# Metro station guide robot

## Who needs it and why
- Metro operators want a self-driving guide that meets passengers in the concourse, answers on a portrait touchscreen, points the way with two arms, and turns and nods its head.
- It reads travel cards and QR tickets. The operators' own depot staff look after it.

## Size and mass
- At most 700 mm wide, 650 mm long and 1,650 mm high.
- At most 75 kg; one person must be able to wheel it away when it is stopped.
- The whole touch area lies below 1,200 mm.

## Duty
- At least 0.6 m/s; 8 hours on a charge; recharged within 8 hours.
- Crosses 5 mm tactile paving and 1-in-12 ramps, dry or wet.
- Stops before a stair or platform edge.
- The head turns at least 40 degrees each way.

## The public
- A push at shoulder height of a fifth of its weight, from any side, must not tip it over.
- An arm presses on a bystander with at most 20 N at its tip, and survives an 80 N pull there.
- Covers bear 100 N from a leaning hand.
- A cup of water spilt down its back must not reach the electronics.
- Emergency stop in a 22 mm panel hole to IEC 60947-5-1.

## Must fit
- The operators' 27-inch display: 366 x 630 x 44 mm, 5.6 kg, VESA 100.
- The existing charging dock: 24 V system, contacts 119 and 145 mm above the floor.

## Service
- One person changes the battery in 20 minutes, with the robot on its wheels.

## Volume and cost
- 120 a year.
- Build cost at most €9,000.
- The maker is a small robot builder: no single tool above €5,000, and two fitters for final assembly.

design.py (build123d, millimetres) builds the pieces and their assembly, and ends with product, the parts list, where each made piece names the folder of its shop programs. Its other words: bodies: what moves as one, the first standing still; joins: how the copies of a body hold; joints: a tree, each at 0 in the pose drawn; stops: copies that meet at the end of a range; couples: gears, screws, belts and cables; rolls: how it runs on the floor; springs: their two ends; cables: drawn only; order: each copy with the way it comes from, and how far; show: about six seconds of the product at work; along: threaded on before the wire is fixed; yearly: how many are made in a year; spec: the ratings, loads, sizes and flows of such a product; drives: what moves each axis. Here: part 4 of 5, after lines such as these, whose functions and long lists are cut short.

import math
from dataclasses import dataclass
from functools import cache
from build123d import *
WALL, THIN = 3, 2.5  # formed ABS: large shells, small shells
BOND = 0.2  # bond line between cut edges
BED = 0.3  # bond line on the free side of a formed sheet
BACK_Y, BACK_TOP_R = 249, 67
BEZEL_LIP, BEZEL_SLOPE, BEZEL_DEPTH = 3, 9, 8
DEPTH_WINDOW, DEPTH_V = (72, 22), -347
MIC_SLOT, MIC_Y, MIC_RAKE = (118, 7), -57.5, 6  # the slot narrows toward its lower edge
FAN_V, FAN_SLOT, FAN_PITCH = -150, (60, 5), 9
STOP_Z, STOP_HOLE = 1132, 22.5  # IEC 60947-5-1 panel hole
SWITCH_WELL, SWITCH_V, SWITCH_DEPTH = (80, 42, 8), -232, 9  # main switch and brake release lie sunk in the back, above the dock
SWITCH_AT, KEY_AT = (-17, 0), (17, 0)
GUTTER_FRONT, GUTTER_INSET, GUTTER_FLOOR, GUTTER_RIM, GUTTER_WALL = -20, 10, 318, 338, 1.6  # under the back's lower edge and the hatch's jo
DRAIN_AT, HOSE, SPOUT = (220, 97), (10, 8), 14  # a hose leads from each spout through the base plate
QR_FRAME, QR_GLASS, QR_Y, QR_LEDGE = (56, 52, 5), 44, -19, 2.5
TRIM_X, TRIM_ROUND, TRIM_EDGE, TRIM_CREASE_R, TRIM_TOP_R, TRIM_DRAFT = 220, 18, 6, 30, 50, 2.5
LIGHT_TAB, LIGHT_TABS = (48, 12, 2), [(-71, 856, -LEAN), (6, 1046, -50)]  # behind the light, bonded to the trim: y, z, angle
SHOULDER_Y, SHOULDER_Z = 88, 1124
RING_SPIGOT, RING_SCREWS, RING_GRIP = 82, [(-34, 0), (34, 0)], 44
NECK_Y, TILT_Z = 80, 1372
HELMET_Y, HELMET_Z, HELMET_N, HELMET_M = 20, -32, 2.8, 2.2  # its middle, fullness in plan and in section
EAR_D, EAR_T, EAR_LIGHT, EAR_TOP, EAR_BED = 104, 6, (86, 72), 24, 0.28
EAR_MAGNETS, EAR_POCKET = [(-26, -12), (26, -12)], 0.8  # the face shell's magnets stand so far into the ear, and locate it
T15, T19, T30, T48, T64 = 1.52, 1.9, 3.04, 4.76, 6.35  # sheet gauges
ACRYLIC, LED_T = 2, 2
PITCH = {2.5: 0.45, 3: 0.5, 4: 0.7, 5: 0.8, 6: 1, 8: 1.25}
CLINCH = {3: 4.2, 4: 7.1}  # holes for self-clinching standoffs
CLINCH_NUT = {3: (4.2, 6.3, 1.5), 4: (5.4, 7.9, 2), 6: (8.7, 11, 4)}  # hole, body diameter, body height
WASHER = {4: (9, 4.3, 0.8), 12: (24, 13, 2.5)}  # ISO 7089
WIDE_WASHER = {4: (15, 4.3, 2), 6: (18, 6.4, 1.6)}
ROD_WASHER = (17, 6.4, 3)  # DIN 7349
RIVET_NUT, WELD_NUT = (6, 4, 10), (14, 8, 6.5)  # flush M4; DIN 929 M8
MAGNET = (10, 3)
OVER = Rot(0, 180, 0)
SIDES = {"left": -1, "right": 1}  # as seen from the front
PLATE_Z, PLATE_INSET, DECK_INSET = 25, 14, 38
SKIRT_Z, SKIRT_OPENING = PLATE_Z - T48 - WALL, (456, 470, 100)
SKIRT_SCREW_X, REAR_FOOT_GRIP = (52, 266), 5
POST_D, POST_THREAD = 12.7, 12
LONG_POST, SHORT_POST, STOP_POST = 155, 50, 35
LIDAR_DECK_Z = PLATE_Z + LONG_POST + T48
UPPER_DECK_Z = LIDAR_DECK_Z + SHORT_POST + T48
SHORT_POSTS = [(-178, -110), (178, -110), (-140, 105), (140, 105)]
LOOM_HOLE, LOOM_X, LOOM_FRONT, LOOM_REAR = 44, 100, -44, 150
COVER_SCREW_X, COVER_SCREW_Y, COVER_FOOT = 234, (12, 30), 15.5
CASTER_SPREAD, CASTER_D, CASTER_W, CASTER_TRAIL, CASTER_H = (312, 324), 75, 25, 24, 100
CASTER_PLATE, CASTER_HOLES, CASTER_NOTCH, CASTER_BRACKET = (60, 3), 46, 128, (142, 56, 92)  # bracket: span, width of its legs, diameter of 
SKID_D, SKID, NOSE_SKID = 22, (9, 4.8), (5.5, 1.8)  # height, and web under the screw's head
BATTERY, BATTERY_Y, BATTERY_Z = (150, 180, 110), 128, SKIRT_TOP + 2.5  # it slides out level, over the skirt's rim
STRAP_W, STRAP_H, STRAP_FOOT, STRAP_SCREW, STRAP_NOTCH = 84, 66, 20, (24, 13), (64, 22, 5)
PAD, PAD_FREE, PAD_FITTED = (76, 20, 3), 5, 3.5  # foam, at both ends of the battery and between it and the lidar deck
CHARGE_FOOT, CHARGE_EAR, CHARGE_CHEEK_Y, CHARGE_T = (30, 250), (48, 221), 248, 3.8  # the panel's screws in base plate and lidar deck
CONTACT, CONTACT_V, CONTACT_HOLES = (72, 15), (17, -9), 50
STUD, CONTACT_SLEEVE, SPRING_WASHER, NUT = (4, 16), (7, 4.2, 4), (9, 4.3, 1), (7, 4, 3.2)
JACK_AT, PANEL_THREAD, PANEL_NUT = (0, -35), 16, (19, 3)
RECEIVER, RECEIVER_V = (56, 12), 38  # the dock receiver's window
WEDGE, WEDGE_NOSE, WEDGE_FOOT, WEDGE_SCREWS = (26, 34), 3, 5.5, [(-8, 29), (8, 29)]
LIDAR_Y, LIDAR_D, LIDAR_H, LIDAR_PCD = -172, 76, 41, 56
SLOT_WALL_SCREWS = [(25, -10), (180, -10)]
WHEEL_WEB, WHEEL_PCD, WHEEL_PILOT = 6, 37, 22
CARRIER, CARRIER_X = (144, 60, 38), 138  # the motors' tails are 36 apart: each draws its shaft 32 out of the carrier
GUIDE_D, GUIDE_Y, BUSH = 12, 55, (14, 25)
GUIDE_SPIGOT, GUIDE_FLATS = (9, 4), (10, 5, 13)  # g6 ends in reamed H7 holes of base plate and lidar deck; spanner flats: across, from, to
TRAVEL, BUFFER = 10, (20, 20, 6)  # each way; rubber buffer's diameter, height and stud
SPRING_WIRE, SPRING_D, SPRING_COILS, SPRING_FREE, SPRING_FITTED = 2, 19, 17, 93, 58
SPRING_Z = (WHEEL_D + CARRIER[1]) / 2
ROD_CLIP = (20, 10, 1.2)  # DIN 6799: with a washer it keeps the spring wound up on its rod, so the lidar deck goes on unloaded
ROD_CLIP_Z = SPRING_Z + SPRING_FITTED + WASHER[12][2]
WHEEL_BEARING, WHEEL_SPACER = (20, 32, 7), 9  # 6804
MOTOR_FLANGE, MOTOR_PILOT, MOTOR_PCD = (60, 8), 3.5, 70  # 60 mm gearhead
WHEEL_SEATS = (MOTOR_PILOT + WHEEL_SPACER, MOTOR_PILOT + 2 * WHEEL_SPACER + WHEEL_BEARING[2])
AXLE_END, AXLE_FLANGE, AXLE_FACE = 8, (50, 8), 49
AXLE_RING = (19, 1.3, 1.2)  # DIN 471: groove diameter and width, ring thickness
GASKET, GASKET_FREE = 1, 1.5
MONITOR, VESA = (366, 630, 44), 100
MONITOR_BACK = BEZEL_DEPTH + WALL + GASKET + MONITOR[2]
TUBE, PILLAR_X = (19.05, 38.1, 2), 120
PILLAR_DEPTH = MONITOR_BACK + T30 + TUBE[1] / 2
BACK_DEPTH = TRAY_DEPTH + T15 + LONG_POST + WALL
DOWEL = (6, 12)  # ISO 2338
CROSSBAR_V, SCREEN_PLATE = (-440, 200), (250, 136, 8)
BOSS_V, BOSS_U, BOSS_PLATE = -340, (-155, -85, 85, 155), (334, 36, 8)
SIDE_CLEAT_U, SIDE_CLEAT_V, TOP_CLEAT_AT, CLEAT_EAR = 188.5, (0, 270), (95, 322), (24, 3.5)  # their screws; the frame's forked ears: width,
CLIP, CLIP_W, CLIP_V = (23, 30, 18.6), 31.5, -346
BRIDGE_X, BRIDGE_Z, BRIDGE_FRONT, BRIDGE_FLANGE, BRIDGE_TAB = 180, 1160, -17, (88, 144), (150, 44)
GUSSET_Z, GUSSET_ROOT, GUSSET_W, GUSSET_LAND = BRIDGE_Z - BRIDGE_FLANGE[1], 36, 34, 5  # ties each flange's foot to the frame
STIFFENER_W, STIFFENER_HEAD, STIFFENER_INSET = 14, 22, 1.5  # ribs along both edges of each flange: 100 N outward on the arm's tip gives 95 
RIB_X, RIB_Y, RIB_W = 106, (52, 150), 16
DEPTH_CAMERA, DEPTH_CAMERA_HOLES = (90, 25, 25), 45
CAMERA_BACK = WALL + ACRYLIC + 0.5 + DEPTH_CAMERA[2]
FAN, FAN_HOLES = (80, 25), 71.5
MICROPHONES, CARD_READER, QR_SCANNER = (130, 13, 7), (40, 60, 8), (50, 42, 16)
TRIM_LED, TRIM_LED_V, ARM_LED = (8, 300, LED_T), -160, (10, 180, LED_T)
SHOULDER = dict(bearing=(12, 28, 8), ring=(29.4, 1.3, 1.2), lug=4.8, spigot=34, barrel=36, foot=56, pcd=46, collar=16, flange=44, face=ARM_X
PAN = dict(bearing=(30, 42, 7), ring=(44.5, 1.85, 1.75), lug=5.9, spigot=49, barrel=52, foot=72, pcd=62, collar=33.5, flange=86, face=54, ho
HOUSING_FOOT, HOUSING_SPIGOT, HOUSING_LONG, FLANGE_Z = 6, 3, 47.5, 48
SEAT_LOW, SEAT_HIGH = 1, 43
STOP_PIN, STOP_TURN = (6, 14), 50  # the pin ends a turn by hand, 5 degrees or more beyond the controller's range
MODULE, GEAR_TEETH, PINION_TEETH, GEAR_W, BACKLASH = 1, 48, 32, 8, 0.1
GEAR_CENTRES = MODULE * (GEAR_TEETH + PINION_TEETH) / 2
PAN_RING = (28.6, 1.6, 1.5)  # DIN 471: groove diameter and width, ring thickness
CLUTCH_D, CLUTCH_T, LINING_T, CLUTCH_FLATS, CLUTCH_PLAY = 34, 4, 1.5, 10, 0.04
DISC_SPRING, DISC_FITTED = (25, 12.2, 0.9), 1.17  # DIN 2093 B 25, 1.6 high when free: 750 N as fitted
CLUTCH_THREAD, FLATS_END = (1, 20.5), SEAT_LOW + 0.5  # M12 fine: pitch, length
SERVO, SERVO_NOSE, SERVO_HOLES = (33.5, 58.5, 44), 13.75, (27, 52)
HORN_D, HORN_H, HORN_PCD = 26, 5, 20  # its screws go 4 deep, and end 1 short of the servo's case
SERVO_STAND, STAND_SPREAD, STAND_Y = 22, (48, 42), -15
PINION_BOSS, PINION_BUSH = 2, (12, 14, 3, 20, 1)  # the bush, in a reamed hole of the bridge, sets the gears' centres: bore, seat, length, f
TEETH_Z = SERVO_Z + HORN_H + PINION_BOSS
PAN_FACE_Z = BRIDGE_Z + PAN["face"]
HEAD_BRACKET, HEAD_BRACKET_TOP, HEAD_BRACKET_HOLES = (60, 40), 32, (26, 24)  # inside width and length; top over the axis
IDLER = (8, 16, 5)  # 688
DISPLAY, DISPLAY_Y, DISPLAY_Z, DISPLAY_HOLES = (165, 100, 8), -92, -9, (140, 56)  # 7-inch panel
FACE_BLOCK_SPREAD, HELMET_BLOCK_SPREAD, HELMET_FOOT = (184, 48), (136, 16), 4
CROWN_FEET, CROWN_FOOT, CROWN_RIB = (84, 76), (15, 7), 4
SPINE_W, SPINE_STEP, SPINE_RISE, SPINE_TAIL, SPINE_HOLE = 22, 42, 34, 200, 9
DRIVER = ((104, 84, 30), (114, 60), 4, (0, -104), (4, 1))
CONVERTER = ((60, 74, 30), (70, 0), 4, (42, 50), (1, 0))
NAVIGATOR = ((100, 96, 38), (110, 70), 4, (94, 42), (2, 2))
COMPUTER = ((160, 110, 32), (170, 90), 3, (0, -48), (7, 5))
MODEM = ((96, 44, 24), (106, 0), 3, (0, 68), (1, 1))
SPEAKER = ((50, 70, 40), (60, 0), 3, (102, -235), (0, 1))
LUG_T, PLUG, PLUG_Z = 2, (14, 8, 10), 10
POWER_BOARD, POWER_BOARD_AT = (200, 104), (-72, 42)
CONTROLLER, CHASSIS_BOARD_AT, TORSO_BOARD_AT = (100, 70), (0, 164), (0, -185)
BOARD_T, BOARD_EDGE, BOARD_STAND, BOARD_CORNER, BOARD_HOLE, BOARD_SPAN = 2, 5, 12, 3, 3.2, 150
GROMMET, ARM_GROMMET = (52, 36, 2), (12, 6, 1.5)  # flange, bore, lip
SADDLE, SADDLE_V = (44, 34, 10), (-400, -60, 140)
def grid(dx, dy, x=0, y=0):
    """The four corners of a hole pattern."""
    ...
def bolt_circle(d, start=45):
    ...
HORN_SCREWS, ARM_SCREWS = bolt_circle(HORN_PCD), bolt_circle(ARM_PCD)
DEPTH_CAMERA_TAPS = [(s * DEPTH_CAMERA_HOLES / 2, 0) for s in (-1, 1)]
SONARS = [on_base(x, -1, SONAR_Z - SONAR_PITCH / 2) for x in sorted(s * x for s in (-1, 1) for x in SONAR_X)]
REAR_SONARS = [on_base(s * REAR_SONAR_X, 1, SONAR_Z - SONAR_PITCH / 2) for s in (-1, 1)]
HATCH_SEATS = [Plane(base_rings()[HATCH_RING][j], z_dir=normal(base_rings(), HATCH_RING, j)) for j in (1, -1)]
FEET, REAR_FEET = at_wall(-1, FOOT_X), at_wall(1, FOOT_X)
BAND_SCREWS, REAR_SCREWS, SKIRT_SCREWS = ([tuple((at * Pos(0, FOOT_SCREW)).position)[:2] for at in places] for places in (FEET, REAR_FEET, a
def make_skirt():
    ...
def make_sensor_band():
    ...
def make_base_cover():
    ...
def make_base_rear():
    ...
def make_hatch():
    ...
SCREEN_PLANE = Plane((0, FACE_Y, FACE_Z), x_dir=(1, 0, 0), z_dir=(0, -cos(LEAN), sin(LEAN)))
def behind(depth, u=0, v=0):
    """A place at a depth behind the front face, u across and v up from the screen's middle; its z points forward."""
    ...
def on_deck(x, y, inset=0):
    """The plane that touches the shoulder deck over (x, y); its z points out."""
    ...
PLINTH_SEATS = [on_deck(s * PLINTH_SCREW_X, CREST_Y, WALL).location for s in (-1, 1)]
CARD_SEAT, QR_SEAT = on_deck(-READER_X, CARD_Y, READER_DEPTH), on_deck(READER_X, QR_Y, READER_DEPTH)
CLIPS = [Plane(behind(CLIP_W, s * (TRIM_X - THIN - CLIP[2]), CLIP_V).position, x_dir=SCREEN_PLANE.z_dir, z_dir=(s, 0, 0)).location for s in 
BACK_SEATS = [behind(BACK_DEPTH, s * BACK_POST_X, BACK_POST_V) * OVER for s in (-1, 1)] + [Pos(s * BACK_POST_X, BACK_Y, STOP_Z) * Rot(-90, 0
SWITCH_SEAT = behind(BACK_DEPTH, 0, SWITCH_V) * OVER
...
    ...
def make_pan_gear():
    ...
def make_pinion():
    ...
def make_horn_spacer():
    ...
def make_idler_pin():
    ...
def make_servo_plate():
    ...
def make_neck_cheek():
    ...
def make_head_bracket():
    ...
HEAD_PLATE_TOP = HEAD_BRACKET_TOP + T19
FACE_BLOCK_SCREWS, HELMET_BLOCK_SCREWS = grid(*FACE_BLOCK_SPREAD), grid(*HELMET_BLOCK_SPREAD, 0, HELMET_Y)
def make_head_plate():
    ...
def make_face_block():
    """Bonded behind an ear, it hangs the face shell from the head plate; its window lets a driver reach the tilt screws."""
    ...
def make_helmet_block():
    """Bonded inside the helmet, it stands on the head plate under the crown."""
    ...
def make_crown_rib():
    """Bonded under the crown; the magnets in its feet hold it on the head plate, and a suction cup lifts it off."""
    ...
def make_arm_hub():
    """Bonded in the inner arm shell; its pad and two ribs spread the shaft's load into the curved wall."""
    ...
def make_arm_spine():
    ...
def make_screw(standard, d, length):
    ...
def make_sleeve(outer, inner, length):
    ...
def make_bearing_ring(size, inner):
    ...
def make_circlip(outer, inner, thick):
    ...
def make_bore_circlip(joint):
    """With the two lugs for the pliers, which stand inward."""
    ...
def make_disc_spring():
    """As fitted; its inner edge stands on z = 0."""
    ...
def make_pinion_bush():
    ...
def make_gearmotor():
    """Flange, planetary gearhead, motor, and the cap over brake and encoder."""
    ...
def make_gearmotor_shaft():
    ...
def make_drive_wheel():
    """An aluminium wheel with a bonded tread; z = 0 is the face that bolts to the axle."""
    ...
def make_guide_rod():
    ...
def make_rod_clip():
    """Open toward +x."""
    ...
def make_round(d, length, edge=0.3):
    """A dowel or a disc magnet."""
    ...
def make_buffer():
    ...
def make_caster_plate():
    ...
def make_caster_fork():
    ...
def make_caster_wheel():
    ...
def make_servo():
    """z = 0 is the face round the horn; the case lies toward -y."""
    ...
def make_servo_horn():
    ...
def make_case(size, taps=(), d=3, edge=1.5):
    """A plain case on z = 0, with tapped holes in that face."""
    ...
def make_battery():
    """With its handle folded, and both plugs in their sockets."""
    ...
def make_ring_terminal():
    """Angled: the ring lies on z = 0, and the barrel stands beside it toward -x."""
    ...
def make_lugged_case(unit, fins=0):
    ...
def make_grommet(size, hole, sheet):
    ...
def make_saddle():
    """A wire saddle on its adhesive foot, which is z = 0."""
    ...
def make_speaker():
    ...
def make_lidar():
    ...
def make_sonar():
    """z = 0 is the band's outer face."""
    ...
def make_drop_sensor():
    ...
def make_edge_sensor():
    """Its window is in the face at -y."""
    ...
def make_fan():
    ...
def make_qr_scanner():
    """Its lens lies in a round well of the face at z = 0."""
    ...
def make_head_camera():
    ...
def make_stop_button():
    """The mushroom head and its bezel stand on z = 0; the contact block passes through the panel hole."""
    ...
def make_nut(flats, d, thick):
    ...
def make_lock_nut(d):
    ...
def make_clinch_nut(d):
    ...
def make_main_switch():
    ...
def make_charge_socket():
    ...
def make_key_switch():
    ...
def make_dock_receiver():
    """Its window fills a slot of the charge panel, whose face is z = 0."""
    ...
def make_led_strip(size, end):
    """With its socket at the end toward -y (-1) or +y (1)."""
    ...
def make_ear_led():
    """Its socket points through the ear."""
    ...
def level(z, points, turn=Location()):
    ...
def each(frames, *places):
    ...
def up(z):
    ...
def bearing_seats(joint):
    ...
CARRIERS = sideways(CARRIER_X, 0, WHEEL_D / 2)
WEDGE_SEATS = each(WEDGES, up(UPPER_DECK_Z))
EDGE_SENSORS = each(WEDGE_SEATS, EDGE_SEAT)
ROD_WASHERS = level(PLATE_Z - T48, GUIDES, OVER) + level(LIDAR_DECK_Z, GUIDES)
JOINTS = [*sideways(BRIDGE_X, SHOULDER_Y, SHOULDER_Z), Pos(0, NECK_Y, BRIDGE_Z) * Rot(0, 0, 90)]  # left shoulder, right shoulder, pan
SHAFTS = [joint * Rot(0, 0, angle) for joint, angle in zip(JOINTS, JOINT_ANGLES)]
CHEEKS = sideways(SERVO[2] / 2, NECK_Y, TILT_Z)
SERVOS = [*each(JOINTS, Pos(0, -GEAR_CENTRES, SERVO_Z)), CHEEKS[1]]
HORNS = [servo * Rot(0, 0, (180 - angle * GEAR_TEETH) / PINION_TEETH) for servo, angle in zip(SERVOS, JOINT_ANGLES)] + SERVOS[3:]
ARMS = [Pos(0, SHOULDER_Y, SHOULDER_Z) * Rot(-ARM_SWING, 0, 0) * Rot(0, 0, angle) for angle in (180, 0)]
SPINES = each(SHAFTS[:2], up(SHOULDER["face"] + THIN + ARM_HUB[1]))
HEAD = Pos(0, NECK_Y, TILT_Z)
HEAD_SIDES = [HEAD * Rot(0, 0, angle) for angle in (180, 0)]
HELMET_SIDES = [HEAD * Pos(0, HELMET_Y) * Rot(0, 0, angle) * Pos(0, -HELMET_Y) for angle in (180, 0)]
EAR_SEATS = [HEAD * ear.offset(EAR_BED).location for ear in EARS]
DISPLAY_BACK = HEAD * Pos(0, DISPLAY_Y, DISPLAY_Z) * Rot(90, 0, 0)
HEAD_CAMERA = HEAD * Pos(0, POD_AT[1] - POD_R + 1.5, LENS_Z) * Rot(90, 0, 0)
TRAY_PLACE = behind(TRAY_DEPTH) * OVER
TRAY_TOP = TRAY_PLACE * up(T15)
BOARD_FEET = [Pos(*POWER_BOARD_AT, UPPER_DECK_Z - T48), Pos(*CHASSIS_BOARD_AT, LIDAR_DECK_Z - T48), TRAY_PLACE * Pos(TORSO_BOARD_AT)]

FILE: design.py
BOARDS = each(BOARD_FEET, up(BOARD_STAND))
BOARD_STANDS = [each([foot], *level(0, board_holes(size))) for foot, size in zip(BOARD_FEET, (POWER_BOARD, CONTROLLER, CONTROLLER))]
STOP_BUTTON = Pos(0, BACK_Y, STOP_Z) * Rot(-90, 0, 0)
PANEL = CHARGE_FACE.location
PANEL_SEATS = level(PLATE_Z + REAR_FOOT_GRIP, paired(CHARGE_FOOT)) + level(LIDAR_DECK_Z + REAR_FOOT_GRIP, paired(CHARGE_EAR))
STUDS = each([PANEL], *level(0, contact_studs(), Rot(180, 0, 0)))  # on the contacts' backs; z points inward
TERMINALS = each(STUDS, up(CONTACT_SLEEVE[2]))
SWITCH_FLOOR = SWITCH_SEAT * up(-SWITCH_DEPTH)
NOSE_SKIDS, SKIDS = level(SKIRT_Z, BAND_SCREWS[::2], OVER), level(SKIRT_Z, BAND_SCREWS[1::2] + SKIRT_SCREWS, OVER)
BOSS_SEATS, CLEAT_SEATS = ([behind(MONITOR_BACK + T30, *at) * OVER for at in places] for places in ([(u, BOSS_V) for u in BOSS_U], CLEAT_SCREWS))
SHOULDER_RIBS = [Pos(x, y, GUSSET_Z) * Rot(0, 0, 180 * (x > 0)) * Rot(90, 0, 0) * up(-T30 / 2)
                 for x, y in grid(2 * (BRIDGE_X - T30), BRIDGE_FLANGE[0] - T30 - 2 * STIFFENER_INSET, y=SHOULDER_Y)]
RIB_SEATS = level(BRIDGE_Z - T30, RIB_SCREWS, OVER)
MIC_BAR = on_deck(0, MIC_Y - 2, WALL + BED).location * OVER
TRIM_LEDS = [Plane(behind(CLIP_W + 1, s * (TRIM_X - THIN), TRIM_LED_V).position, x_dir=SCREEN_PLANE.z_dir * s, z_dir=(-s, 0, 0)).location for s in (-1, 1)]
ARM_LEDS = each(SPINES, Pos(0, -SPINE_STEP - SPINE_TAIL / 2, SPINE_RISE))
JOINT_NAMES = ("left shoulder", "right shoulder", "pan")

SCREWS = {  # what they hold: standard, diameter, length, seats; every machine screw gets medium threadlocker
    "casters": ("ISO7380", 6, 12, each(level(CASTER_H - CASTER_PLATE[1], CASTERS), *level(0, grid(CASTER_HOLES, CASTER_HOLES), OVER))),
    "rod feet": ("ISO7380", 6, 12, each(ROD_WASHERS[:4], up(ROD_WASHER[2]))),
    "rod heads": ("ISO7380", 6, 12, each(ROD_WASHERS[4:], up(ROD_WASHER[2]))),
    "post feet": ("ISO7380", 6, 14, level(PLATE_Z - T48, LONG_POSTS, OVER)),
    "post heads": ("ISO7380", 6, 14, level(LIDAR_DECK_Z, LONG_POSTS)),
    "stop posts": ("ISO7380", 6, 14, level(LIDAR_DECK_Z, BUFFERS)),
    "short posts": ("ISO7380", 6, 14, level(LIDAR_DECK_Z - T48, SHORT_POSTS, OVER)),
    "upper deck": ("ISO7380", 6, 14, level(UPPER_DECK_Z, SHORT_POSTS)),
    "frame": ("ISO4762", 8, 20, level(UPPER_DECK_Z + T64, FRAME_BOLTS)),
    "drop sensors": ("ISO4762", 3, 6, level(PLATE_Z + LUG_T, DROP_SCREWS)),
    "driver": ("ISO4762", 4, 6, level(PLATE_Z + LUG_T, lug_holes(DRIVER))),
    "front strap": ("ISO4762", 4, 6, level(PLATE_Z + T19, STRAP_SCREWS[:2])),
    "rear strap": ("ISO4762", 4, 6, level(PLATE_Z + T19, STRAP_SCREWS[2:])),
    "charge panel": ("ISO4762", 4, 10, each(PANEL_SEATS, up(WASHER[4][2]))),
    "lidar": ("ISO4762", 3, 10, level(LIDAR_DECK_Z - T48, LIDAR_SCREWS, OVER)),
    "converters": ("ISO4762", 4, 8, level(LIDAR_DECK_Z + LUG_T, CONVERTER_SCREWS)),
    "slot walls": ("ISO4762", 4, 8, each(SLOT_WALLS, *level(LIDAR_DECK_Z + T15, SLOT_WALL_SCREWS))),
    "navigator": ("ISO4762", 4, 6, level(UPPER_DECK_Z + LUG_T, lug_holes(NAVIGATOR))),
    "wedges": ("ISO4762", 4, 10, each(WEDGE_SEATS, *level(WEDGE_FOOT, WEDGE_SCREWS))),
    "edge sensors": ("TAPPING", 2.9, 9.5, each(EDGE_SENSORS, *level(LUG_T, EDGE_SCREWS))),
    **{name: ("ISO4762", 3, 6, each(stands, up(BOARD_STAND + BOARD_T))) for name, stands in zip(("power board", "chassis board", "torso board"), BOARD_STANDS)},
    **{f"{side} motor": ("ISO4762", 4, 16, each([at], *level(-MOTOR_FLANGE[1], bolt_circle(MOTOR_PCD), OVER))) for side, at in zip(SIDES, CARRIERS)},
    **{f"{side} wheel": ("ISO4762", 5, 14, each([at], *level(AXLE_FACE + WHEEL_WEB, bolt_circle(WHEEL_PCD)))) for side, at in zip(SIDES, CARRIERS)},
    "cover": ("ISO4762", 4, 20, level(UPPER_DECK_Z + COVER_FOOT, COVER_SCREWS)),
    "nose": ("TAPPING", 4.2, 19, each(NOSE_SKIDS, up(NOSE_SKID[1]))),
    "band": ("TAPPING", 4.2, 25, each(SKIDS[:2], up(SKID[1]))),
    "skirt": ("ISO7380", 4, 12, each(SKIDS[2:], up(SKID[1]))),
    "base rear": ("ISO4762", 4, 10, level(PLATE_Z + REAR_FOOT_GRIP + WASHER[4][2], REAR_SCREWS)),
    "hatch": ("TAPPING", 4.2, 13, [seat.offset(BOND / 2).location for seat in HATCH_SEATS]),
    "screen": ("ISO4762", 4, 10, [behind(MONITOR_BACK + T30, *at) * OVER for at in grid(VESA, VESA)]),
    "depth camera": ("ISO4762", 3, 6, [behind(CAMERA_BACK + WALL, s * DEPTH_CAMERA_HOLES / 2, DEPTH_V) * OVER for s in (-1, 1)]),
    "front": ("TAPPING", 4.2, 16, each(BOSS_SEATS, up(WIDE_WASHER[4][2]))),
    "cleats": ("TAPPING", 2.9, 13, each(CLEAT_SEATS, up(T15))),
    "tray": ("ISO4762", 4, 12, each([TRAY_TOP], *level(0, TRAY_SCREWS))),
    "tray units": ("ISO4762", 3, 6, each([TRAY_TOP], *level(LUG_T, UNIT_SCREWS))),
    "tray posts": ("ISO7380", 6, 12, each(BACK_SEATS[:2], up(-WALL - LONG_POST - T15) * OVER)),
    "bridge posts": ("ISO7380", 6, 12, each(BACK_SEATS[2:], up(-WALL - SHORT_POST - T30) * OVER)),
    "back": ("ISO7380", 6, 14, each(BACK_SEATS, up(WIDE_WASHER[6][2]))),
    "fan": ("ISO7380", 4, 35, FAN_SEATS),
    "deck": ("TAPPING", 4.2, 16, each(RIB_SEATS, up(WIDE_WASHER[4][2]))),
    "plinth": ("TAPPING", 4.2, 13, each(PLINTH_SEATS, OVER)),
    "rings": ("ISO4762", 4, 50, each(JOINTS[:2], *level(RING_GRIP, RING_SCREWS))),
    **{f"{name} housing": ("ISO4762", 4, 12, each([at], *level(HOUSING_FOOT, bolt_circle(size["pcd"])))) for name, at, size in zip(JOINT_NAMES, JOINTS, (SHOULDER, SHOULDER, PAN))},
    **{f"{name} servo": ("ISO4762", 2.5, 6, each([at], *level(T19, SERVO_SCREWS))) for name, at in zip(JOINT_NAMES, SERVOS)},
    **{f"{name} stands": ("ISO4762", 4, 10, each([at], *level(SERVO_STAND + T30, STANDS))) for name, at in zip(JOINT_NAMES, SERVOS)},
    **{f"{name} pinion": ("ISO4762", 2.5, 14, each([at], *level(HORN_H + PINION_BOSS + GEAR_W, HORN_SCREWS))) for name, at in zip(JOINT_NAMES, HORNS)},
    **{f"{side} arm": ("ISO4762", 4, 20, each([at], *level(T19, ARM_SCREWS))) for side, at in zip(SIDES, SPINES)},
    "tilt servo": ("ISO4762", 2.5, 8, each(CHEEKS, *level(T30, SERVO_SCREWS))),
    "cheeks": ("ISO4762", 4, 10, each([Pos(0, NECK_Y)], *level(PAN_FACE_Z + T30, CHEEK_SCREWS))),
    "tilt horn": ("ISO4762", 2.5, 10, each(CHEEKS[1:], *level(HORN_H + HORN_SPACER_T + T30, HORN_SCREWS))),
    "idler": ("ISO4762", 3, 20, [CHEEKS[0] * up(IDLER_PIN.outside[-1][2])]),
    "head plate": ("ISO4762", 4, 8, each([HEAD], *level(HEAD_PLATE_TOP, grid(*HEAD_BRACKET_HOLES)))),
    "display": ("ISO4762", 3, 6, each([DISPLAY_BACK], *level(-T19, grid(*DISPLAY_HOLES), OVER))),
    "face": ("TAPPING", 2.9, 9.5, each([HEAD], *level(HEAD_PLATE_TOP, FACE_BLOCK_SCREWS))),
    "helmet": ("ISO4762", 3, 8, each([HEAD], *level(HEAD_PLATE_TOP + HELMET_FOOT, HELMET_BLOCK_SCREWS))),
}
NUTS = {  # self-clinching nuts, by the screws that they take: diameter, seats
    "casters": (6, each(level(CASTER_H + T30, CASTERS), *level(0, grid(CASTER_HOLES, CASTER_HOLES)))),
    **{name: (4, each([at], *level(-T30, bolt_circle(size["pcd"]) + more, OVER)))
       for name, at, size, more in zip(JOINT_NAMES, JOINTS, (SHOULDER, SHOULDER, PAN), (RING_SCREWS, RING_SCREWS, []))},
    "head plate": (4, each([HEAD], *level(HEAD_BRACKET_TOP - T30, grid(*HEAD_BRACKET_HOLES), OVER))),
    "tray units": (3, each([TRAY_PLACE], *level(0, UNIT_SCREWS, OVER))),
    "helmet": (3, each([HEAD], *level(HEAD_BRACKET_TOP, HELMET_BLOCK_SCREWS, OVER))),
}


def clinched(size):
    return copies(make_clinch_nut(size), [seat for d, seats in NUTS.values() if d == size for seat in seats])


def screw_name(standard, d, length):
    return {"ISO4762": "Cap screw M", "ISO7380": "Button screw M", "TAPPING": "Tapping screw "}[standard] + f"{d}x{length}"


def seated(*kind):
    """Every screw of one kind, in its seat."""
    screw = make_screw(*kind)
    return [seat * screw for *other, seats in SCREWS.values() if tuple(other) == kind for seat in seats]


def copies(piece, places):
    return [place * piece for place in places]


if __name__ == "__main__":
    long_post, short_post = make_long_post(), make_short_post()
    magnet_pairs = each(each(ARMS, *panel_magnets()) + each(each([HEAD], *EAR_MAGNET_SEATS), up(EAR_BED + EAR_POCKET)), OVER, Location())
    assembly = Compound(children=[
        up(PLATE_Z - T48) * make_base_plate(),  # Base plate-1
        *copies(make_caster_bracket(), each(CASTER_SEATS, up(CASTER_H + T30) * OVER)),  # Caster bracket
        Pos(0, BATTERY_Y, BATTERY_Z - T19) * make_battery_tray(),  # Battery tray-1
        Pos(0, BATTERY_Y, BATTERY_Z) * make_battery(),  # Battery-1
        *copies(make_battery_strap(), STRAPS),  # Battery strap
        *copies(make_battery_pad(), each(STRAPS, up(STRAP_H - PAD[1] / 2 - 2) * Rot(-90, 0, 0)) + level(LIDAR_DECK_Z - T48, [(0, BATTERY_Y + s * BATTERY[1] / 4) for s in (-1, 1)], OVER)),  # Battery pad
        *copies(make_caster_plate(), level(0, CASTERS)),  # Caster plate
        *copies(make_caster_fork(), level(0, CASTERS)),  # Caster fork
        *copies(make_caster_wheel(), level(CASTER_D / 2, CASTERS, Pos(0, CASTER_TRAIL) * Rot(0, 90, 0))),  # Caster wheel
        *copies(make_guide_rod(), level(PLATE_Z, GUIDES)),  # Guide rod
        *copies(make_sleeve(*ROD_WASHER), ROD_WASHERS),  # Rod washer
        *copies(long_post, level(PLATE_Z, LONG_POSTS) + each(BACK_SEATS[:2], up(-WALL - LONG_POST))),  # Long post
        *copies(short_post, level(LIDAR_DECK_Z, SHORT_POSTS) + each(BACK_SEATS[2:], up(-WALL - SHORT_POST))),  # Short post
        *copies(make_stop_post(), level(PLATE_Z + LONG_POST - STOP_POST, BUFFERS)),  # Stop post
        *copies(make_buffer(), level(PLATE_Z, BUFFERS) + level(PLATE_Z + LONG_POST - STOP_POST, BUFFERS, OVER)),  # Buffer
        *copies(make_wheel_carrier(), CARRIERS),  # Wheel carrier
        *copies(make_sleeve(BUSH[0], GUIDE_D + 0.06, BUSH[1]), each(level(0, GUIDES), up(SPRING_Z - CARRIER[1]), up(SPRING_Z - 0.5 - BUSH[1]))),  # Guide bush
        *copies(make_suspension_spring(), level(SPRING_Z, GUIDES)),  # Suspension spring
        *copies(make_sleeve(*WASHER[12]), level(SPRING_Z + SPRING_FITTED, GUIDES)),  # Washer M12
        *copies(make_rod_clip(), [Pos(x, y, ROD_CLIP_Z) * Rot(0, 0, 180 * (x < 0)) for x, y in GUIDES]),  # Rod clip
        *copies(make_bearing_ring(WHEEL_BEARING, False), each(CARRIERS, *map(up, WHEEL_SEATS))),  # Wheel bearing outer
        *copies(make_bearing_ring(WHEEL_BEARING, True), each(CARRIERS, *map(up, WHEEL_SEATS))),  # Wheel bearing inner
        *copies(make_wheel_spacer(), each(CARRIERS, *(up(z - WHEEL_SPACER) for z in WHEEL_SEATS))),  # Wheel spacer
        *copies(make_wheel_axle(), CARRIERS),  # Wheel axle
        *copies(make_circlip(23.6, AXLE_RING[0], AXLE_RING[2]), each(CARRIERS, up(WHEEL_SEATS[0] - AXLE_RING[2]))),  # Axle circlip
        *copies(make_gearmotor(), CARRIERS),  # Gearmotor
        *copies(make_gearmotor_shaft(), CARRIERS),  # Gearmotor shaft
        *copies(make_drive_wheel(), each(CARRIERS, up(AXLE_FACE))),  # Drive wheel
        Pos(*DRIVER[3], PLATE_Z) * make_lugged_case(DRIVER, 12),  # Motor driver-1
        *copies(make_drop_sensor(), [Pos(x, y, PLATE_Z) * Rot(0, 0, 180 * (x < 0)) for x, y in DROPS]),  # Drop sensor
        Location() * make_charge_panel(),  # Charge panel-1
        *copies(make_charge_contact(), [PANEL * Pos(0, v) for v in CONTACT_V]),  # Charge contact
        *copies(make_round(*STUD), each(STUDS, up(-T30))),  # Contact stud
        *copies(make_sleeve(*CONTACT_SLEEVE), STUDS),  # Contact sleeve
        *copies(make_ring_terminal(), TERMINALS[1::2]),  # Ring terminal
        *copies(make_sleeve(*SPRING_WASHER), each(TERMINALS, up(WASHER[4][2]))),  # Conical washer
        *copies(make_nut(*NUT), each(TERMINALS, up(WASHER[4][2] + SPRING_WASHER[2]))),  # Nut M4
        SWITCH_FLOOR * Pos(SWITCH_AT) * make_main_switch(),  # Main switch-1
        PANEL * Pos(JACK_AT) * make_charge_socket(),  # Charge socket-1
        SWITCH_FLOOR * Pos(KEY_AT) * make_key_switch(),  # Brake release switch-1
        *copies(make_nut(PANEL_NUT[0], PANEL_THREAD, PANEL_NUT[1]), [PANEL * Pos(*JACK_AT, -CHARGE_T) * OVER, SWITCH_FLOOR * Pos(*KEY_AT, -WALL) * OVER]),  # Socket nut
        PANEL * Pos(0, RECEIVER_V) * make_dock_receiver(),  # Dock receiver-1
        up(LIDAR_DECK_Z - T48) * make_lidar_deck(),  # Lidar deck-1
        Pos(0, LIDAR_Y, LIDAR_DECK_Z) * make_lidar(),  # Lidar-1
        *copies(make_slot_wall(), each(SLOT_WALLS, up(LIDAR_DECK_Z))),  # Slot wall
        *copies(make_lugged_case(CONVERTER, 8), [Pos(s * CONVERTER[3][0], CONVERTER[3][1], LIDAR_DECK_Z) for s in (-1, 1)]),  # Converter
        up(UPPER_DECK_Z - T48) * make_upper_deck(),  # Upper deck-1
        Pos(*NAVIGATOR[3], UPPER_DECK_Z) * make_lugged_case(NAVIGATOR, 12),  # Navigation computer-1
        *copies(make_sensor_wedge(), WEDGE_SEATS),  # Sensor wedge
        *copies(make_edge_sensor(), EDGE_SENSORS),  # Edge sensor
        *copies(make_sleeve(CLINCH[3], 3, BOARD_STAND), sum(BOARD_STANDS, [])),  # Board standoff
        *copies(make_grommet(GROMMET, LOOM_HOLE, T48), level(LIDAR_DECK_Z, LIDAR_DECK_LOOMS) + level(UPPER_DECK_Z, UPPER_DECK_LOOMS)),  # Grommet
        BOARDS[0] * make_power_board(),  # Power board-1
        *copies(make_controller_board(), BOARDS[1:]),  # Controller board
        Location() * make_skirt(),  # Skirt-1
        *copies(make_skid(), SKIDS),  # Skid
        *copies(make_nose_skid(), NOSE_SKIDS),  # Nose skid
        *copies(make_sleeve(*WASHER[4]), PANEL_SEATS + level(PLATE_Z + REAR_FOOT_GRIP, REAR_SCREWS) + TERMINALS[::2]),  # Washer M4
        Location() * make_sensor_band(),  # Sensor band-1
        *copies(make_sonar(), [at.location for at in SONARS + REAR_SONARS]),  # Ultrasonic module
        *copies(make_shell_foot(), FEET),  # Shell foot
        Location() * make_base_cover(),  # Base cover-1
        Location() * make_left_cover_block(),  # Left cover block-1
        Location() * make_right_cover_block(),  # Right cover block-1
        Location() * make_left_cover_rib(),  # Left cover rib-1
        Location() * make_right_cover_rib(),  # Right cover rib-1
        Location() * make_base_rear(),  # Base rear-1
        *copies(make_rear_foot(), REAR_FEET),  # Rear foot
        Location() * make_hatch_rail(),  # Hatch rail-1
        Location() * make_hatch(),  # Hatch-1
        *copies(make_round(*DOWEL), level(UPPER_DECK_Z - T48, FRAME_DOWELS)),  # Dowel
        *copies(make_nut(*WELD_NUT), level(UPPER_DECK_Z - T48, FRAME_BOLTS, OVER)),  # Weld nut
        up(UPPER_DECK_Z) * make_frame_foot(),  # Frame foot-1
        *copies(make_pillar(), [behind(PILLAR_DEPTH, s * PILLAR_X) * Rot(-90, 0, 0) for s in (-1, 1)]),  # Pillar

        *copies(make_crossbar(), [behind(PILLAR_DEPTH, 0, v) * Rot(-90, 0, 0) * Rot(0, 90, 0) for v in CROSSBAR_V]),  # Crossbar
        behind(MONITOR_BACK + T30) * make_screen_plate(),  # Screen plate-1
        behind(MONITOR_BACK + T30, 0, BOSS_V) * make_boss_plate(),  # Boss plate-1
        *copies(make_cleat_plate(), [behind(MONITOR_BACK) * OVER, behind(MONITOR_BACK + T30)]),  # Cleat plate
        up(BRIDGE_Z) * OVER * make_shoulder_bridge(),  # Shoulder bridge-1
        *copies(make_shoulder_gusset(), [up(GUSSET_Z) * OVER, up(GUSSET_Z - T30)]),  # Shoulder gusset
        *copies(make_shoulder_rib(), SHOULDER_RIBS),  # Shoulder rib
        *copies(make_saddle(), [behind(PILLAR_DEPTH, s * (PILLAR_X + TUBE[0] / 2), v) * Rot(0, s * 90, 0) for s in (-1, 1) for v in SADDLE_V]),  # Wire saddle
        behind(MONITOR_BACK) * make_case(MONITOR, grid(VESA, VESA), 4),  # Touchscreen-1
        behind(BEZEL_DEPTH + WALL + GASKET_FREE) * make_screen_gasket(),  # Screen gasket-1
        TRAY_PLACE * make_electronics_tray(),  # Electronics tray-1
        *clinched(3),  # Clinch nut M3
        *clinched(4),  # Clinch nut M4
        *clinched(6),  # Clinch nut M6
        *copies(make_sleeve(*RIVET_NUT), each([TRAY_PLACE], *level(0, TRAY_SCREWS, OVER))),  # Rivet nut
        TRAY_TOP * Pos(COMPUTER[3]) * make_lugged_case(COMPUTER, 18),  # Interface computer-1
        TRAY_TOP * Pos(MODEM[3]) * make_lugged_case(MODEM),  # Modem-1
        *copies(make_speaker(), [TRAY_TOP * Pos(s * SPEAKER[3][0], SPEAKER[3][1]) for s in (1, -1)]),  # Speaker
        behind(0) * make_torso_front(),  # Torso front-1
        *copies(make_front_boss(), [behind(WALL, u, BOSS_V) * OVER for u in BOSS_U]),  # Front boss
        *copies(make_middle_cleat(), [behind(0, v=SIDE_CLEAT_V[0]) * Rot(0, 0, angle) for angle in (180, 0)]),  # Middle cleat
        *copies(make_upper_cleat(), [behind(0, v=SIDE_CLEAT_V[1]) * Rot(0, 0, angle) for angle in (180, 0)]),  # Upper cleat
        *copies(make_top_cleat(), [behind(0, s * TOP_CLEAT_AT[0]) for s in (-1, 1)]),  # Top cleat
        *copies(make_cleat_washer(), CLEAT_SEATS),  # Cleat washer
        *copies(make_sleeve(*WIDE_WASHER[4]), BOSS_SEATS + RIB_SEATS),  # Wide washer M4
        behind(WALL + ACRYLIC, 0, DEPTH_V) * make_depth_window(),  # Depth window-1
        behind(0, 0, DEPTH_V) * make_depth_bezel(),  # Depth bezel-1
        behind(WALL, 0, DEPTH_V) * OVER * make_camera_cradle(),  # Camera cradle-1
        behind(CAMERA_BACK, 0, DEPTH_V) * make_case(DEPTH_CAMERA, DEPTH_CAMERA_TAPS),  # Depth camera-1
        Location() * make_torso_back(),  # Torso back-1
        *copies(make_sleeve(*WIDE_WASHER[6]), BACK_SEATS),  # Washer M6
        SWITCH_SEAT * make_switch_well(),  # Switch well-1
        Location() * make_left_gutter(),  # Left gutter-1
        Location() * make_right_gutter(),  # Right gutter-1
        *copies(make_sleeve(*HOSE, GUTTER_FLOOR - WALL - SKIRT_Z), level(SKIRT_Z, DRAINS)),  # Drain hose
        behind(BACK_DEPTH - WALL, 0, FAN_V) * make_fan(),  # Fan-1
        *copies(make_lock_nut(4), each(FAN_SEATS, up(-WALL - FAN[1]) * OVER)),  # Lock nut M4
        STOP_BUTTON * make_stop_button(),  # Stop button-1
        STOP_BUTTON * up(-WALL) * OVER * make_nut(27, 22, 5),  # Stop button nut-1
        Location() * make_shoulder_deck(),  # Shoulder deck-1
        *copies(make_deck_rib(), [Pos(s * RIB_X, 0) for s in (-1, 1)]),  # Deck rib
        MIC_BAR * make_case(MICROPHONES, edge=0.5),  # Microphone bar-1
        Location() * make_card_pad(),  # Card pad-1
        CARD_SEAT.location * OVER * make_case(CARD_READER),  # Card reader-1
        Location() * make_qr_bezel(),  # QR bezel-1
        QR_SEAT.location * up(QR_LEDGE) * make_qr_window(),  # QR window-1
        QR_SEAT.location * OVER * make_qr_scanner(),  # QR scanner-1
        Location() * make_neck_plinth(),  # Neck plinth-1
        Location() * make_neck_block(),  # Neck block-1
        Location() * make_left_trim(),  # Left trim-1
        Location() * make_right_trim(),  # Right trim-1
        *copies(make_trim_clip(), CLIPS),  # Trim clip
        *copies(make_trim_light(), [Plane.YZ.offset(x).location for x in (THIN - ACRYLIC - TRIM_X, TRIM_X - THIN)]),  # Trim light
        *copies(make_light_tab(), [Plane.YZ.offset(x).location * Pos(y, z) * Rot(0, 0, a) for x in (THIN - TRIM_X, TRIM_X - THIN - ACRYLIC) for y, z, a in LIGHT_TABS]),  # Light tab
        *copies(make_led_strip(TRIM_LED, -1), TRIM_LEDS),  # Trim LED strip
        *copies(make_shoulder_ring(), JOINTS[:2]),  # Shoulder ring
        *copies(make_shoulder_housing(), JOINTS[:2]),  # Shoulder housing
        *copies(make_bearing_ring(SHOULDER["bearing"], False), each(JOINTS[:2], *bearing_seats(SHOULDER))),  # Shoulder bearing outer
        *copies(make_bearing_ring(SHOULDER["bearing"], True), each(JOINTS[:2], *bearing_seats(SHOULDER))),  # Shoulder bearing inner
        *copies(make_shoulder_spacer(), each(JOINTS[:2], up(SEAT_LOW + SHOULDER["bearing"][2]))),  # Shoulder spacer
        *copies(make_bore_circlip(SHOULDER), each(JOINTS[:2], up(SEAT_LOW) * OVER)),  # Shoulder circlip
        *copies(make_shoulder_shaft(), SHAFTS[:2]),  # Shoulder shaft
        *copies(make_shoulder_gear(), SHAFTS[:2]),  # Shoulder gear
        *copies(make_shoulder_sleeve(), each(SHAFTS[:2], up(SEAT_LOW + SHOULDER["bearing"][2]))),  # Shoulder sleeve
        *copies(make_clutch_plate(), each(SHAFTS[:2], up(CLUTCH_Z), up(TEETH_Z - LINING_T) * OVER)),  # Clutch plate
        *copies(make_sleeve(CLUTCH_D, DISC_SPRING[1], LINING_T), each(SHAFTS[:2], up(TEETH_Z + GEAR_W), up(TEETH_Z - LINING_T))),  # Friction washer
        *copies(make_disc_spring(), each(SHAFTS[:2], up(DISC_Z) * OVER, up(DISC_Z - 2 * DISC_FITTED))),  # Disc spring
        *copies(make_lock_nut(12), each(SHAFTS[:2], up(DISC_Z - 2 * DISC_FITTED) * OVER)),  # Clutch nut
        JOINTS[2] * make_pan_housing(),  # Pan housing-1
        *copies(make_bearing_ring(PAN["bearing"], False), each(JOINTS[2:], *bearing_seats(PAN))),  # Pan bearing outer
        *copies(make_bearing_ring(PAN["bearing"], True), each(JOINTS[2:], *bearing_seats(PAN))),  # Pan bearing inner
        JOINTS[2] * up(SEAT_LOW + PAN["bearing"][2]) * make_pan_spacer(),  # Pan spacer-1
        JOINTS[2] * up(SEAT_LOW) * OVER * make_bore_circlip(PAN),  # Pan circlip-1
        SHAFTS[2] * make_pan_shaft(),  # Pan shaft-1
        *copies(make_round(*STOP_PIN), [at * Pos(stop_radius(size), 0, SEAT_HIGH + 0.5) for at, size in zip(SHAFTS, (SHOULDER, SHOULDER, PAN))]),  # Stop pin
        SHAFTS[2] * make_pan_gear(),  # Pan gear-1
        SHAFTS[2] * make_pan_key(),  # Pan key-1
        SHAFTS[2] * up(HUB_Z) * OVER * make_circlip(35.6, PAN_RING[0], PAN_RING[2]),  # Pan shaft circlip-1
        *copies(make_servo(), SERVOS),  # Servo
        *copies(make_servo_horn(), HORNS),  # Servo horn
        *copies(make_servo_plate(), SERVOS[:3]),  # Servo plate
        *copies(make_sleeve(CLINCH[4], 4, SERVO_STAND), each(SERVOS[:3], *level(0, STANDS))),  # Servo standoff
        *copies(make_pinion(), each(HORNS[:3], up(HORN_H))),  # Pinion
        *copies(make_pinion_bush(), each(JOINTS, Pos(0, -GEAR_CENTRES, -T30))),  # Pinion bush
        *copies(make_inner_arm(), ARMS),  # Inner arm
        *copies(make_outer_arm(), ARMS),  # Outer arm
        *copies(make_arm_liner(), ARMS),  # Arm liner
        *copies(make_arm_light(), ARMS),  # Arm light
        *copies(make_arm_panel(), ARMS),  # Arm panel
        *copies(make_arm_hub(), ARMS),  # Arm hub
        *copies(make_panel_seat(), ARMS),  # Panel seat
        *copies(make_liner_seat(), ARMS),  # Liner seat
        *copies(make_arm_spine(), SPINES),  # Arm spine
        *copies(make_grommet(ARM_GROMMET, SPINE_HOLE, T19), each(SPINES, up(T19))),  # Arm grommet
        *copies(make_led_strip(ARM_LED, 1), ARM_LEDS),  # Arm LED strip
        *copies(make_neck_cheek(), CHEEKS),  # Neck cheek
        CHEEKS[1] * up(HORN_H) * make_horn_spacer(),  # Horn spacer-1
        CHEEKS[0] * make_idler_pin(),  # Idler pin-1
        CHEEKS[0] * up(IDLER_Z) * make_bearing_ring(IDLER, False),  # Idler bearing outer-1
        CHEEKS[0] * up(IDLER_Z) * make_bearing_ring(IDLER, True),  # Idler bearing inner-1
        HEAD * up(HEAD_BRACKET_TOP) * OVER * make_head_bracket(),  # Head bracket-1
        HEAD * up(HEAD_PLATE_TOP) * OVER * make_head_plate(),  # Head plate-1
        DISPLAY_BACK * make_case(DISPLAY, grid(*DISPLAY_HOLES)),  # Face display-1
        HEAD * make_face_shell(),  # Face shell-1
        *copies(make_face_block(), HEAD_SIDES),  # Face block
        HEAD * make_neck_cup(),  # Neck cup-1
        HEAD * make_neck_shutter(),  # Neck shutter-1
        HEAD * make_visor(),  # Visor-1
        HEAD * make_nape_panel(),  # Nape panel-1
        HEAD * make_visor_seat(),  # Visor seat-1
        HEAD * make_nape_seat(),  # Nape seat-1
        *copies(make_ear(), EAR_SEATS),  # Ear
        *copies(make_ear_led(), each(EAR_SEATS, up(EAR_T - ACRYLIC - LED_T))),  # Ear LED ring
        *copies(make_ear_light(), each(EAR_SEATS, up(EAR_T - ACRYLIC))),  # Ear light
        HEAD * make_helmet(),  # Helmet-1
        *copies(make_helmet_block(), HELMET_SIDES),  # Helmet block
        HEAD_CAMERA * make_head_camera(),  # Head camera-1
        HEAD * make_crown(),  # Crown-1
        *copies(make_crown_rib(), HELMET_SIDES),  # Crown rib
        *copies(make_round(*MAGNET, 0.15), each([HEAD], *level(HEAD_PLATE_TOP, grid(*CROWN_FEET, 0, HELMET_Y))) + CLIPS + each(CLIPS, OVER) + magnet_pairs),  # Magnet
        *seated("ISO4762", 2.5, 6),  # Cap screw M2.5x6
        *seated("ISO4762", 2.5, 8),  # Cap screw M2.5x8
        *seated("ISO4762", 2.5, 10),  # Cap screw M2.5x10
        *seated("ISO4762", 2.5, 14),  # Cap screw M2.5x14
        *seated("ISO4762", 3, 6),  # Cap screw M3x6
        *seated("ISO4762", 3, 8),  # Cap screw M3x8
        *seated("ISO4762", 3, 10),  # Cap screw M3x10
        *seated("ISO4762", 3, 20),  # Cap screw M3x20
        *seated("ISO4762", 4, 6),  # Cap screw M4x6
        *seated("ISO4762", 4, 8),  # Cap screw M4x8
        *seated("ISO4762", 4, 10),  # Cap screw M4x10
        *seated("ISO4762", 4, 12),  # Cap screw M4x12
        *seated("ISO4762", 4, 16),  # Cap screw M4x16
        *seated("ISO4762", 4, 20),  # Cap screw M4x20
        *seated("ISO4762", 4, 50),  # Cap screw M4x50
        *seated("ISO4762", 5, 14),  # Cap screw M5x14
        *seated("ISO4762", 8, 20),  # Cap screw M8x20
        *seated("ISO7380", 4, 12),  # Button screw M4x12
        *seated("ISO7380", 4, 35),  # Button screw M4x35
        *seated("ISO7380", 6, 12),  # Button screw M6x12
        *seated("ISO7380", 6, 14),  # Button screw M6x14
        *seated("TAPPING", 2.9, 9.5),  # Tapping screw 2.9x9.5
        *seated("TAPPING", 2.9, 13),  # Tapping screw 2.9x13
        *seated("TAPPING", 4.2, 13),  # Tapping screw 4.2x13
        *seated("TAPPING", 4.2, 16),  # Tapping screw 4.2x16
        *seated("TAPPING", 4.2, 19),  # Tapping screw 4.2x19
        *seated("TAPPING", 4.2, 25),  # Tapping screw 4.2x25
    ])


# ======== Pieces
WHITE, SILVER, GREY, BLUE, DARK = "#f2f2f0 paint", "#b4b7bb paint", "#8e9093 paint", "#4a8dff plastic", "#0b0b0e plastic"
STEEL, SHEET_ALU, ALU, TURNING_STEEL = "mild steel S235", "aluminium 5052-H32", "aluminium 6061-T6", "free-cutting steel 11SMnPb30"


def made(material, finish, *names, **more):
    return {name: {"folder": name.lower().replace(" ", "_"), "material": material, "finish": finish, **more} for name in names}


def bought(name, grams, finish="black plastic", **more):
    return {"bought": name, "grams": grams, "finish": finish, **more}


def threads(d, points, start, end, male=False, pitch=None):
    return [{"male": male, "d": d, "pitch": pitch or PITCH[d], "from": [x, y, start], "to": [x, y, end]} for x, y in points]


AXIS = [(0, 0)]
GEARMOTOR = "brushless gear motor 24 V 60 W 3000 rpm, planetary 30:1, with encoder and power-off brake"
BUS_SERVO = "RS-485 bus servo 12 V, metal gears 272:1, 2.1 N m rated, 10.6 N m stall, 30 rpm, 12-bit absolute encoder, horn 26 x 5"
CASTER = "swivel castor 75 x 25, polyurethane, ball bearings, 60 kg, plate 60 x 60"
STOP = "emergency stop switch 22 mm, latching, twist release, 2 NC, 24 V 3 A"
PIECES = {
    **made("ABS", WHITE, "Sensor band", "Base cover", "Base rear", "Hatch", "Torso front", "Torso back", "Shoulder deck", "Inner arm", "Outer arm", "Face shell"),
    **made("ABS", WHITE, "Helmet", inside=DARK),
    **made("ABS", SILVER, "Left trim", "Right trim", "Crown", "Arm liner"),
    **made("ABS", GREY, "Skirt", "Arm panel"),
    **made("PC", DARK, "Visor", "Nape panel"),
    **made("PC", BLUE, "Arm light"),
    **made("acrylic", BLUE, "Trim light", "Ear light"),
    **made("acrylic", DARK, "Depth window"),  # a black grade that passes infrared
    **made("acrylic", "clear", "QR window", "Light tab"),
    **made("foam", "black rubber", "Screen gasket", "Battery pad"),
    **made("PA12", SILVER, "Neck plinth", "Neck block", "Neck cup", "Neck shutter", "Ear", "Shoulder ring"),
    **made("PA12", WHITE, "Card pad", "QR bezel", "Depth bezel", "Switch well"),
    **made("PA12", "white plastic", "Shell foot", "Rear foot", "Arm hub", "Left cover block", "Right cover block", "Hatch rail", "Front boss", "Camera cradle", "Deck rib", "Trim clip"),
    **made("PA12", "white plastic", "Left cover rib", "Right cover rib", "Middle cleat", "Upper cleat", "Top cleat", "Panel seat", "Liner seat", "Left gutter", "Right gutter"),
    **made("PA12", "black plastic", "Charge panel", "Face block", "Helmet block", "Crown rib", "Sensor wedge", "Visor seat", "Nape seat", "Skid", "Nose skid"),
    **made(STEEL, "dark grey paint", "Base plate", "Caster bracket", "Battery tray", "Upper deck", "Frame foot", "Pillar", "Crossbar", "Screen plate", "Boss plate", "Cleat plate"),
    **made(STEEL, "dark grey paint", "Shoulder bridge", "Shoulder gusset", "Shoulder rib"),
    **made(STEEL, "zinc steel", "Battery strap", "Cleat washer", "Servo plate", "Neck cheek", "Head bracket", "Head plate"),
    **made(SHEET_ALU, "aluminium", "Lidar deck", "Electronics tray", "Arm spine"),
    **made(SHEET_ALU, "dark grey paint", "Slot wall"),
    **made(ALU, "aluminium", "Wheel carrier", "Wheel spacer", "Shoulder housing", "Shoulder spacer", "Pan housing", "Pan spacer", "Pan shaft", "Horn spacer"),
    **made(TURNING_STEEL, "zinc steel", "Long post", "Short post", "Stop post"),
    **made(TURNING_STEEL, "blackened steel", "Wheel axle", "Pinion", "Idler pin", "Clutch plate", "Shoulder sleeve"),
    **made("alloy steel 42CrMo4", "blackened steel", "Shoulder shaft",  # 290 MPa under 100 N on the arm's tip
           threads=threads(12, AXIS, SHOULDER["end"], SHOULDER["end"] + CLUTCH_THREAD[1], True, CLUTCH_THREAD[0])),
    **made("brass C360", "brass", "Shoulder gear", "Pan gear"),
    **made("brass C260", "nickel", "Charge contact"),
    **made("spring steel", "blackened steel", "Suspension spring"),
    **made("FR4", "green plastic", "Power board", "Controller board"),
    "Battery": bought("lithium-ion battery pack 24 V 40 Ah with protection board, thermistor, RS-485 charge gauge, keyed sockets and handle", 6900, "#2a62c8 plastic"),
    "Caster plate": bought(CASTER, 120, "zinc steel"),
    "Caster fork": bought(CASTER, 130, "zinc steel"),
    "Caster wheel": bought(CASTER, 90, "#55585c plastic"),
    "Guide rod": bought("hardened linear shaft 12 h6 x 155 with spanner flats and a clip groove, both ends stepped to 9 g6 and tapped M6", 130, "chrome", material="steel",
                        threads=[thread for end, s in ((-GUIDE_SPIGOT[1], 1), (LONG_POST + GUIDE_SPIGOT[1], -1)) for thread in threads(6, AXIS, end, end + s * POST_THREAD)]),
    "Guide bush": bought("polymer plain bush 12 x 14 x 25", 2, "#d9c98a plastic"),
    "Rod washer": bought("thick washer DIN 7349 6.4 x 17 x 3", 4.6, "zinc steel", material="steel"),
    "Rod clip": {"bought": f"DIN6799 {ROD_CLIP[1]}"},
    "Buffer": bought("rubber buffer 20 x 20 with M6 stud", 14, "black rubber", material="rubber", threads=threads(6, AXIS, 0, -BUFFER[2], True)),
    "Wheel bearing outer": {"bought": "BEARING 6804"},
    "Wheel bearing inner": {"bought": "BEARING 6804"},
    "Shoulder bearing outer": {"bought": "BEARING 6001"},
    "Shoulder bearing inner": {"bought": "BEARING 6001"},
    "Idler bearing outer": {"bought": "BEARING 688"},
    "Idler bearing inner": {"bought": "BEARING 688"},
    "Pan bearing outer": bought("ball bearing 6806-2RS, 30 x 42 x 7", 16, "steel", material="steel"),
    "Pan bearing inner": bought("ball bearing 6806-2RS, 30 x 42 x 7", 10, "steel", material="steel"),
    "Axle circlip": bought("circlip DIN 471 20 x 1.2", 1.3, "blackened steel", material="spring steel", flexible=True),
    "Shoulder circlip": bought("circlip DIN 472 28 x 1.2", 1.8, "blackened steel", material="spring steel", flexible=True),
    "Pan circlip": bought("circlip DIN 472 42 x 1.75", 5.4, "blackened steel", material="spring steel", flexible=True),
    "Pan shaft circlip": bought("circlip DIN 471 30 x 1.5", 3.3, "blackened steel", material="spring steel", flexible=True),
    "Pan key": bought("parallel key DIN 6885 A 4 x 4 x 12", 1.4, "steel", material="steel"),
    "Pinion bush": bought("flanged polymer plain bush 12 x 14 x 3", 0.4, "#d9c98a plastic"),
    "Friction washer": bought("friction washer 34 x 12.2 x 1.5, moulded clutch lining", 2.2, "#5a4632 plastic"),
    "Disc spring": bought("disc spring DIN 2093 B 25, 25 x 12.2 x 0.9", 2.6, "blackened steel", material="spring steel"),
    "Clutch nut": {"bought": "ISO10511 M12x1"},
    "Gearmotor": bought(GEARMOTOR, 1500, "black paint"),
    "Gearmotor shaft": bought(GEARMOTOR, 50, "steel"),
    "Drive wheel": bought("drive wheel 170 x 40, non-slip tread on an aluminium hub, 4 bolts", 950, "#303032 plastic"),
    "Motor driver": bought("two-channel brushless motor driver 24 V, 2 x 8 A peak, with brake outputs, brake release input and CAN", 380, "aluminium"),
    "Drop sensor": bought("infrared drop sensor 12 V 0.2 W, NPN output", 4),
    "Edge sensor": bought("time-of-flight sensor, class 1 laser, range 1 m, 12 V 0.3 W, NPN output", 10),
    "Contact stud": {"bought": f"STUD M{STUD[0]}x{STUD[1]}"},
    "Contact sleeve": bought("nickel-plated brass spacer 7 x 4.2 x 4", 0.8, "nickel", material="brass"),
    "Ring terminal": bought("angled crimp ring terminal M4, 1.5 mm2, tinned copper", 1.2, "nickel", material="copper"),
    "Conical washer": bought("conical washer DIN 6796 M4", 0.4, "blackened steel", material="spring steel"),
    "Nut M4": {"bought": "ISO4032 M4"},
    "Drain hose": bought("silicone hose 8 x 10", 10, "clear", material="silicone"),
    "Main switch": {"bought": "SWITCH rocker"},
    "Charge socket": bought("keyed circular panel socket M16, 2 poles, 10 A", 12, threads=threads(PANEL_THREAD, AXIS, 0, -10, True, 1)),
    "Brake release switch": bought("key switch 16 mm, 1 NO and 1 NC, 24 V 2 A", 20, "chrome", threads=threads(PANEL_THREAD, AXIS, 0, -10, True, 1)),
    "Dock receiver": bought("infrared dock receiver with three eyes, 12 V 0.2 W, RS-485", 15),
    "Socket nut": bought("panel nut M16 x 1", 2, threads=threads(PANEL_THREAD, AXIS, 0, PANEL_NUT[1], pitch=1)),
    "Lidar": bought("scanning lidar 25 m, 5 V 2.5 W", 190, threads=threads(3, bolt_circle(LIDAR_PCD), 0, 6)),
    "Converter": bought("DC/DC converter 24 V to 12 V 10 A", 280, "aluminium"),
    "Navigation computer": bought("fanless navigation computer with inertial sensor, 12 V 10 W", 480, "aluminium"),
    "Grommet": bought("rubber grommet for a 44 mm hole", 9, "black rubber", material="rubber"),
    "Arm grommet": bought("rubber grommet for a 9 mm hole", 0.4, "black rubber", material="rubber"),
    "Wire saddle": bought("self-adhesive nylon wire saddle 40 x 30", 4, "white plastic"),
    "Dowel": {"bought": f"ISO2338 {DOWEL[0]}x{DOWEL[1]}"},
    **{f"Clinch nut M{d}": {"bought": f"CLINCH M{d}"} for d in CLINCH_NUT},
    **{f"Washer M{d}": {"bought": f"ISO7089 M{d}"} for d in WASHER},
    "Wide washer M4": bought("wide washer 4.3 x 15 x 2", 2.5, "zinc steel", material="steel"),
    "Washer M6": bought("wide washer ISO 7093 6.4 x 18 x 1.6", 2.8, "zinc steel", material="steel"),
    "Rivet nut": bought("knurled flush rivet nut M4", 1.3, "zinc steel", material="steel", threads=threads(4, AXIS, 0, RIVET_NUT[2])),
    "Lock nut M4": {"bought": "ISO10511 M4"},
    "Weld nut": bought("weld nut DIN 929 M8", 6, "steel", material="mild steel S235", threads=threads(8, AXIS, 0, WELD_NUT[2])),
    "Stop pin": bought("hardened dowel pin ISO 8734 6 x 14", 3, "steel", material="steel"),
    "Magnet": {"bought": f"MAGNET {MAGNET[0]}x{MAGNET[1]}"},
    "Board standoff": {"bought": f"STANDOFF M3x{BOARD_STAND}"},
    "Servo standoff": {"bought": f"STANDOFF M4x{SERVO_STAND}"},
    "Ultrasonic module": bought("ultrasonic range sensor 40 kHz, 12 V 0.2 W, RS-485", 8),
    "Touchscreen": bought("27-inch open-frame touch display 1920 x 1080, 12 V 28 W, VESA 100", 5600, "#14202e plastic", threads=threads(4, grid(VESA, VESA), 0, 8)),
    "Interface computer": bought("interface computer, four cores 1.8 GHz, with audio amplifier, 12 V 8 W", 520, "aluminium"),
    "Modem": bought("5G modem with internal antennas, 12 V 4 W", 180),
    "Speaker": bought("boxed loudspeaker 4 ohm 3 W", 120),
    "Depth camera": bought("depth camera, USB 5 V 2 W", 72, threads=threads(3, DEPTH_CAMERA_TAPS, 0, 6)),
    "Fan": bought("fan 80 x 25, 12 V 1.5 W", 75),
    "Stop button": bought(STOP, 40, "#c8201c plastic", threads=threads(22, AXIS, 0, -14, True, 1)),
    "Stop button nut": bought("panel nut M22 x 1", 3, threads=threads(22, AXIS, 0, 5, pitch=1)),
    "Microphone bar": bought("six-microphone array, USB 5 V 0.5 W", 18),
    "Card reader": bought("contactless card reader, USB 5 V 0.5 W", 22),
    "QR scanner": bought("QR scanner, USB 5 V 1 W", 35, "#9a9ca0 plastic"),
    "Trim LED strip": bought("blue LED strip 8 x 300, 12 V 1.2 W", 6, "white plastic"),
    "Arm LED strip": bought("blue LED strip 10 x 180, 12 V 0.8 W", 5, "white plastic"),
    "Ear LED ring": bought("blue LED arc 86 mm, 12 V 0.5 W", 4, "white plastic"),
    "Servo": bought(BUS_SERVO, 155, threads=threads(2.5, SERVO_SCREWS, 0, -6) + threads(2.5, SERVO_SCREWS, -SERVO[2], 6 - SERVO[2]) + threads(3, AXIS, 2 - SERVO[2], 10 - SERVO[2])),
    "Servo horn": bought(BUS_SERVO, 10, "aluminium", threads=threads(2.5, HORN_SCREWS, HORN_H, 0.1)),
    "Face display": bought("7-inch display 1024 x 600 with USB hub and two lamp outputs, 12 V 3 W", 190, threads=threads(3, grid(*DISPLAY_HOLES), 0, 6)),
    "Head camera": bought("2-megapixel camera, USB 5 V 0.8 W", 9),
    **{screw_name(standard, d, length): {"bought": f"{standard} {'M' * (standard != 'TAPPING')}{d}x{length}"} for standard, d, length, _ in SCREWS.values()},
}


# ======== Bodies, joins and the order of assembly
def named(piece, *numbers):
    return [f"{piece}-{n}" for n in numbers]


def first(piece, count):
    return named(piece, *range(1, count + 1))


def set_of(piece, n, count):
    """The nth set of so many copies."""
    return first(piece, n * count)[-count:]


def numbered(n, *pieces):
    return [f"{piece}-{n}" for piece in pieces]


def screws(*uses):
    """The names of the screws that hold these things."""
    counts, names = {}, []
    for use, (*kind, seats) in SCREWS.items():
        name = screw_name(*kind)
        counts[name] = counts.get(name, 0) + len(seats)
        if use in uses:
            names += first(name, counts[name])[-len(seats):]
    return names


def nuts(*uses):
    """The names of the clinch nuts that take these screws."""
    counts, names = {}, []
    for use, (d, seats) in NUTS.items():
        counts[d] = counts.get(d, 0) + len(seats)
        if use in uses:
            names += first(f"Clinch nut M{d}", counts[d])[-len(seats):]
    return names


def standoffs(n):
    """Those of the power (1), chassis (2) or torso (3) board."""
    return first("Board standoff", sum(map(len, BOARD_STANDS[:n])))[-len(BOARD_STANDS[n - 1]):]


def arm_magnets(n):
    """Two pairs: in each, the fixed magnet and then the one that comes off with the cover."""
    return set_of("Magnet", 2 + n, 4)


def ear_magnets(n):
    return set_of("Magnet", 4 + n, 4)


def joined(how, host, *others):
    return [[other, host, how] for other in others]
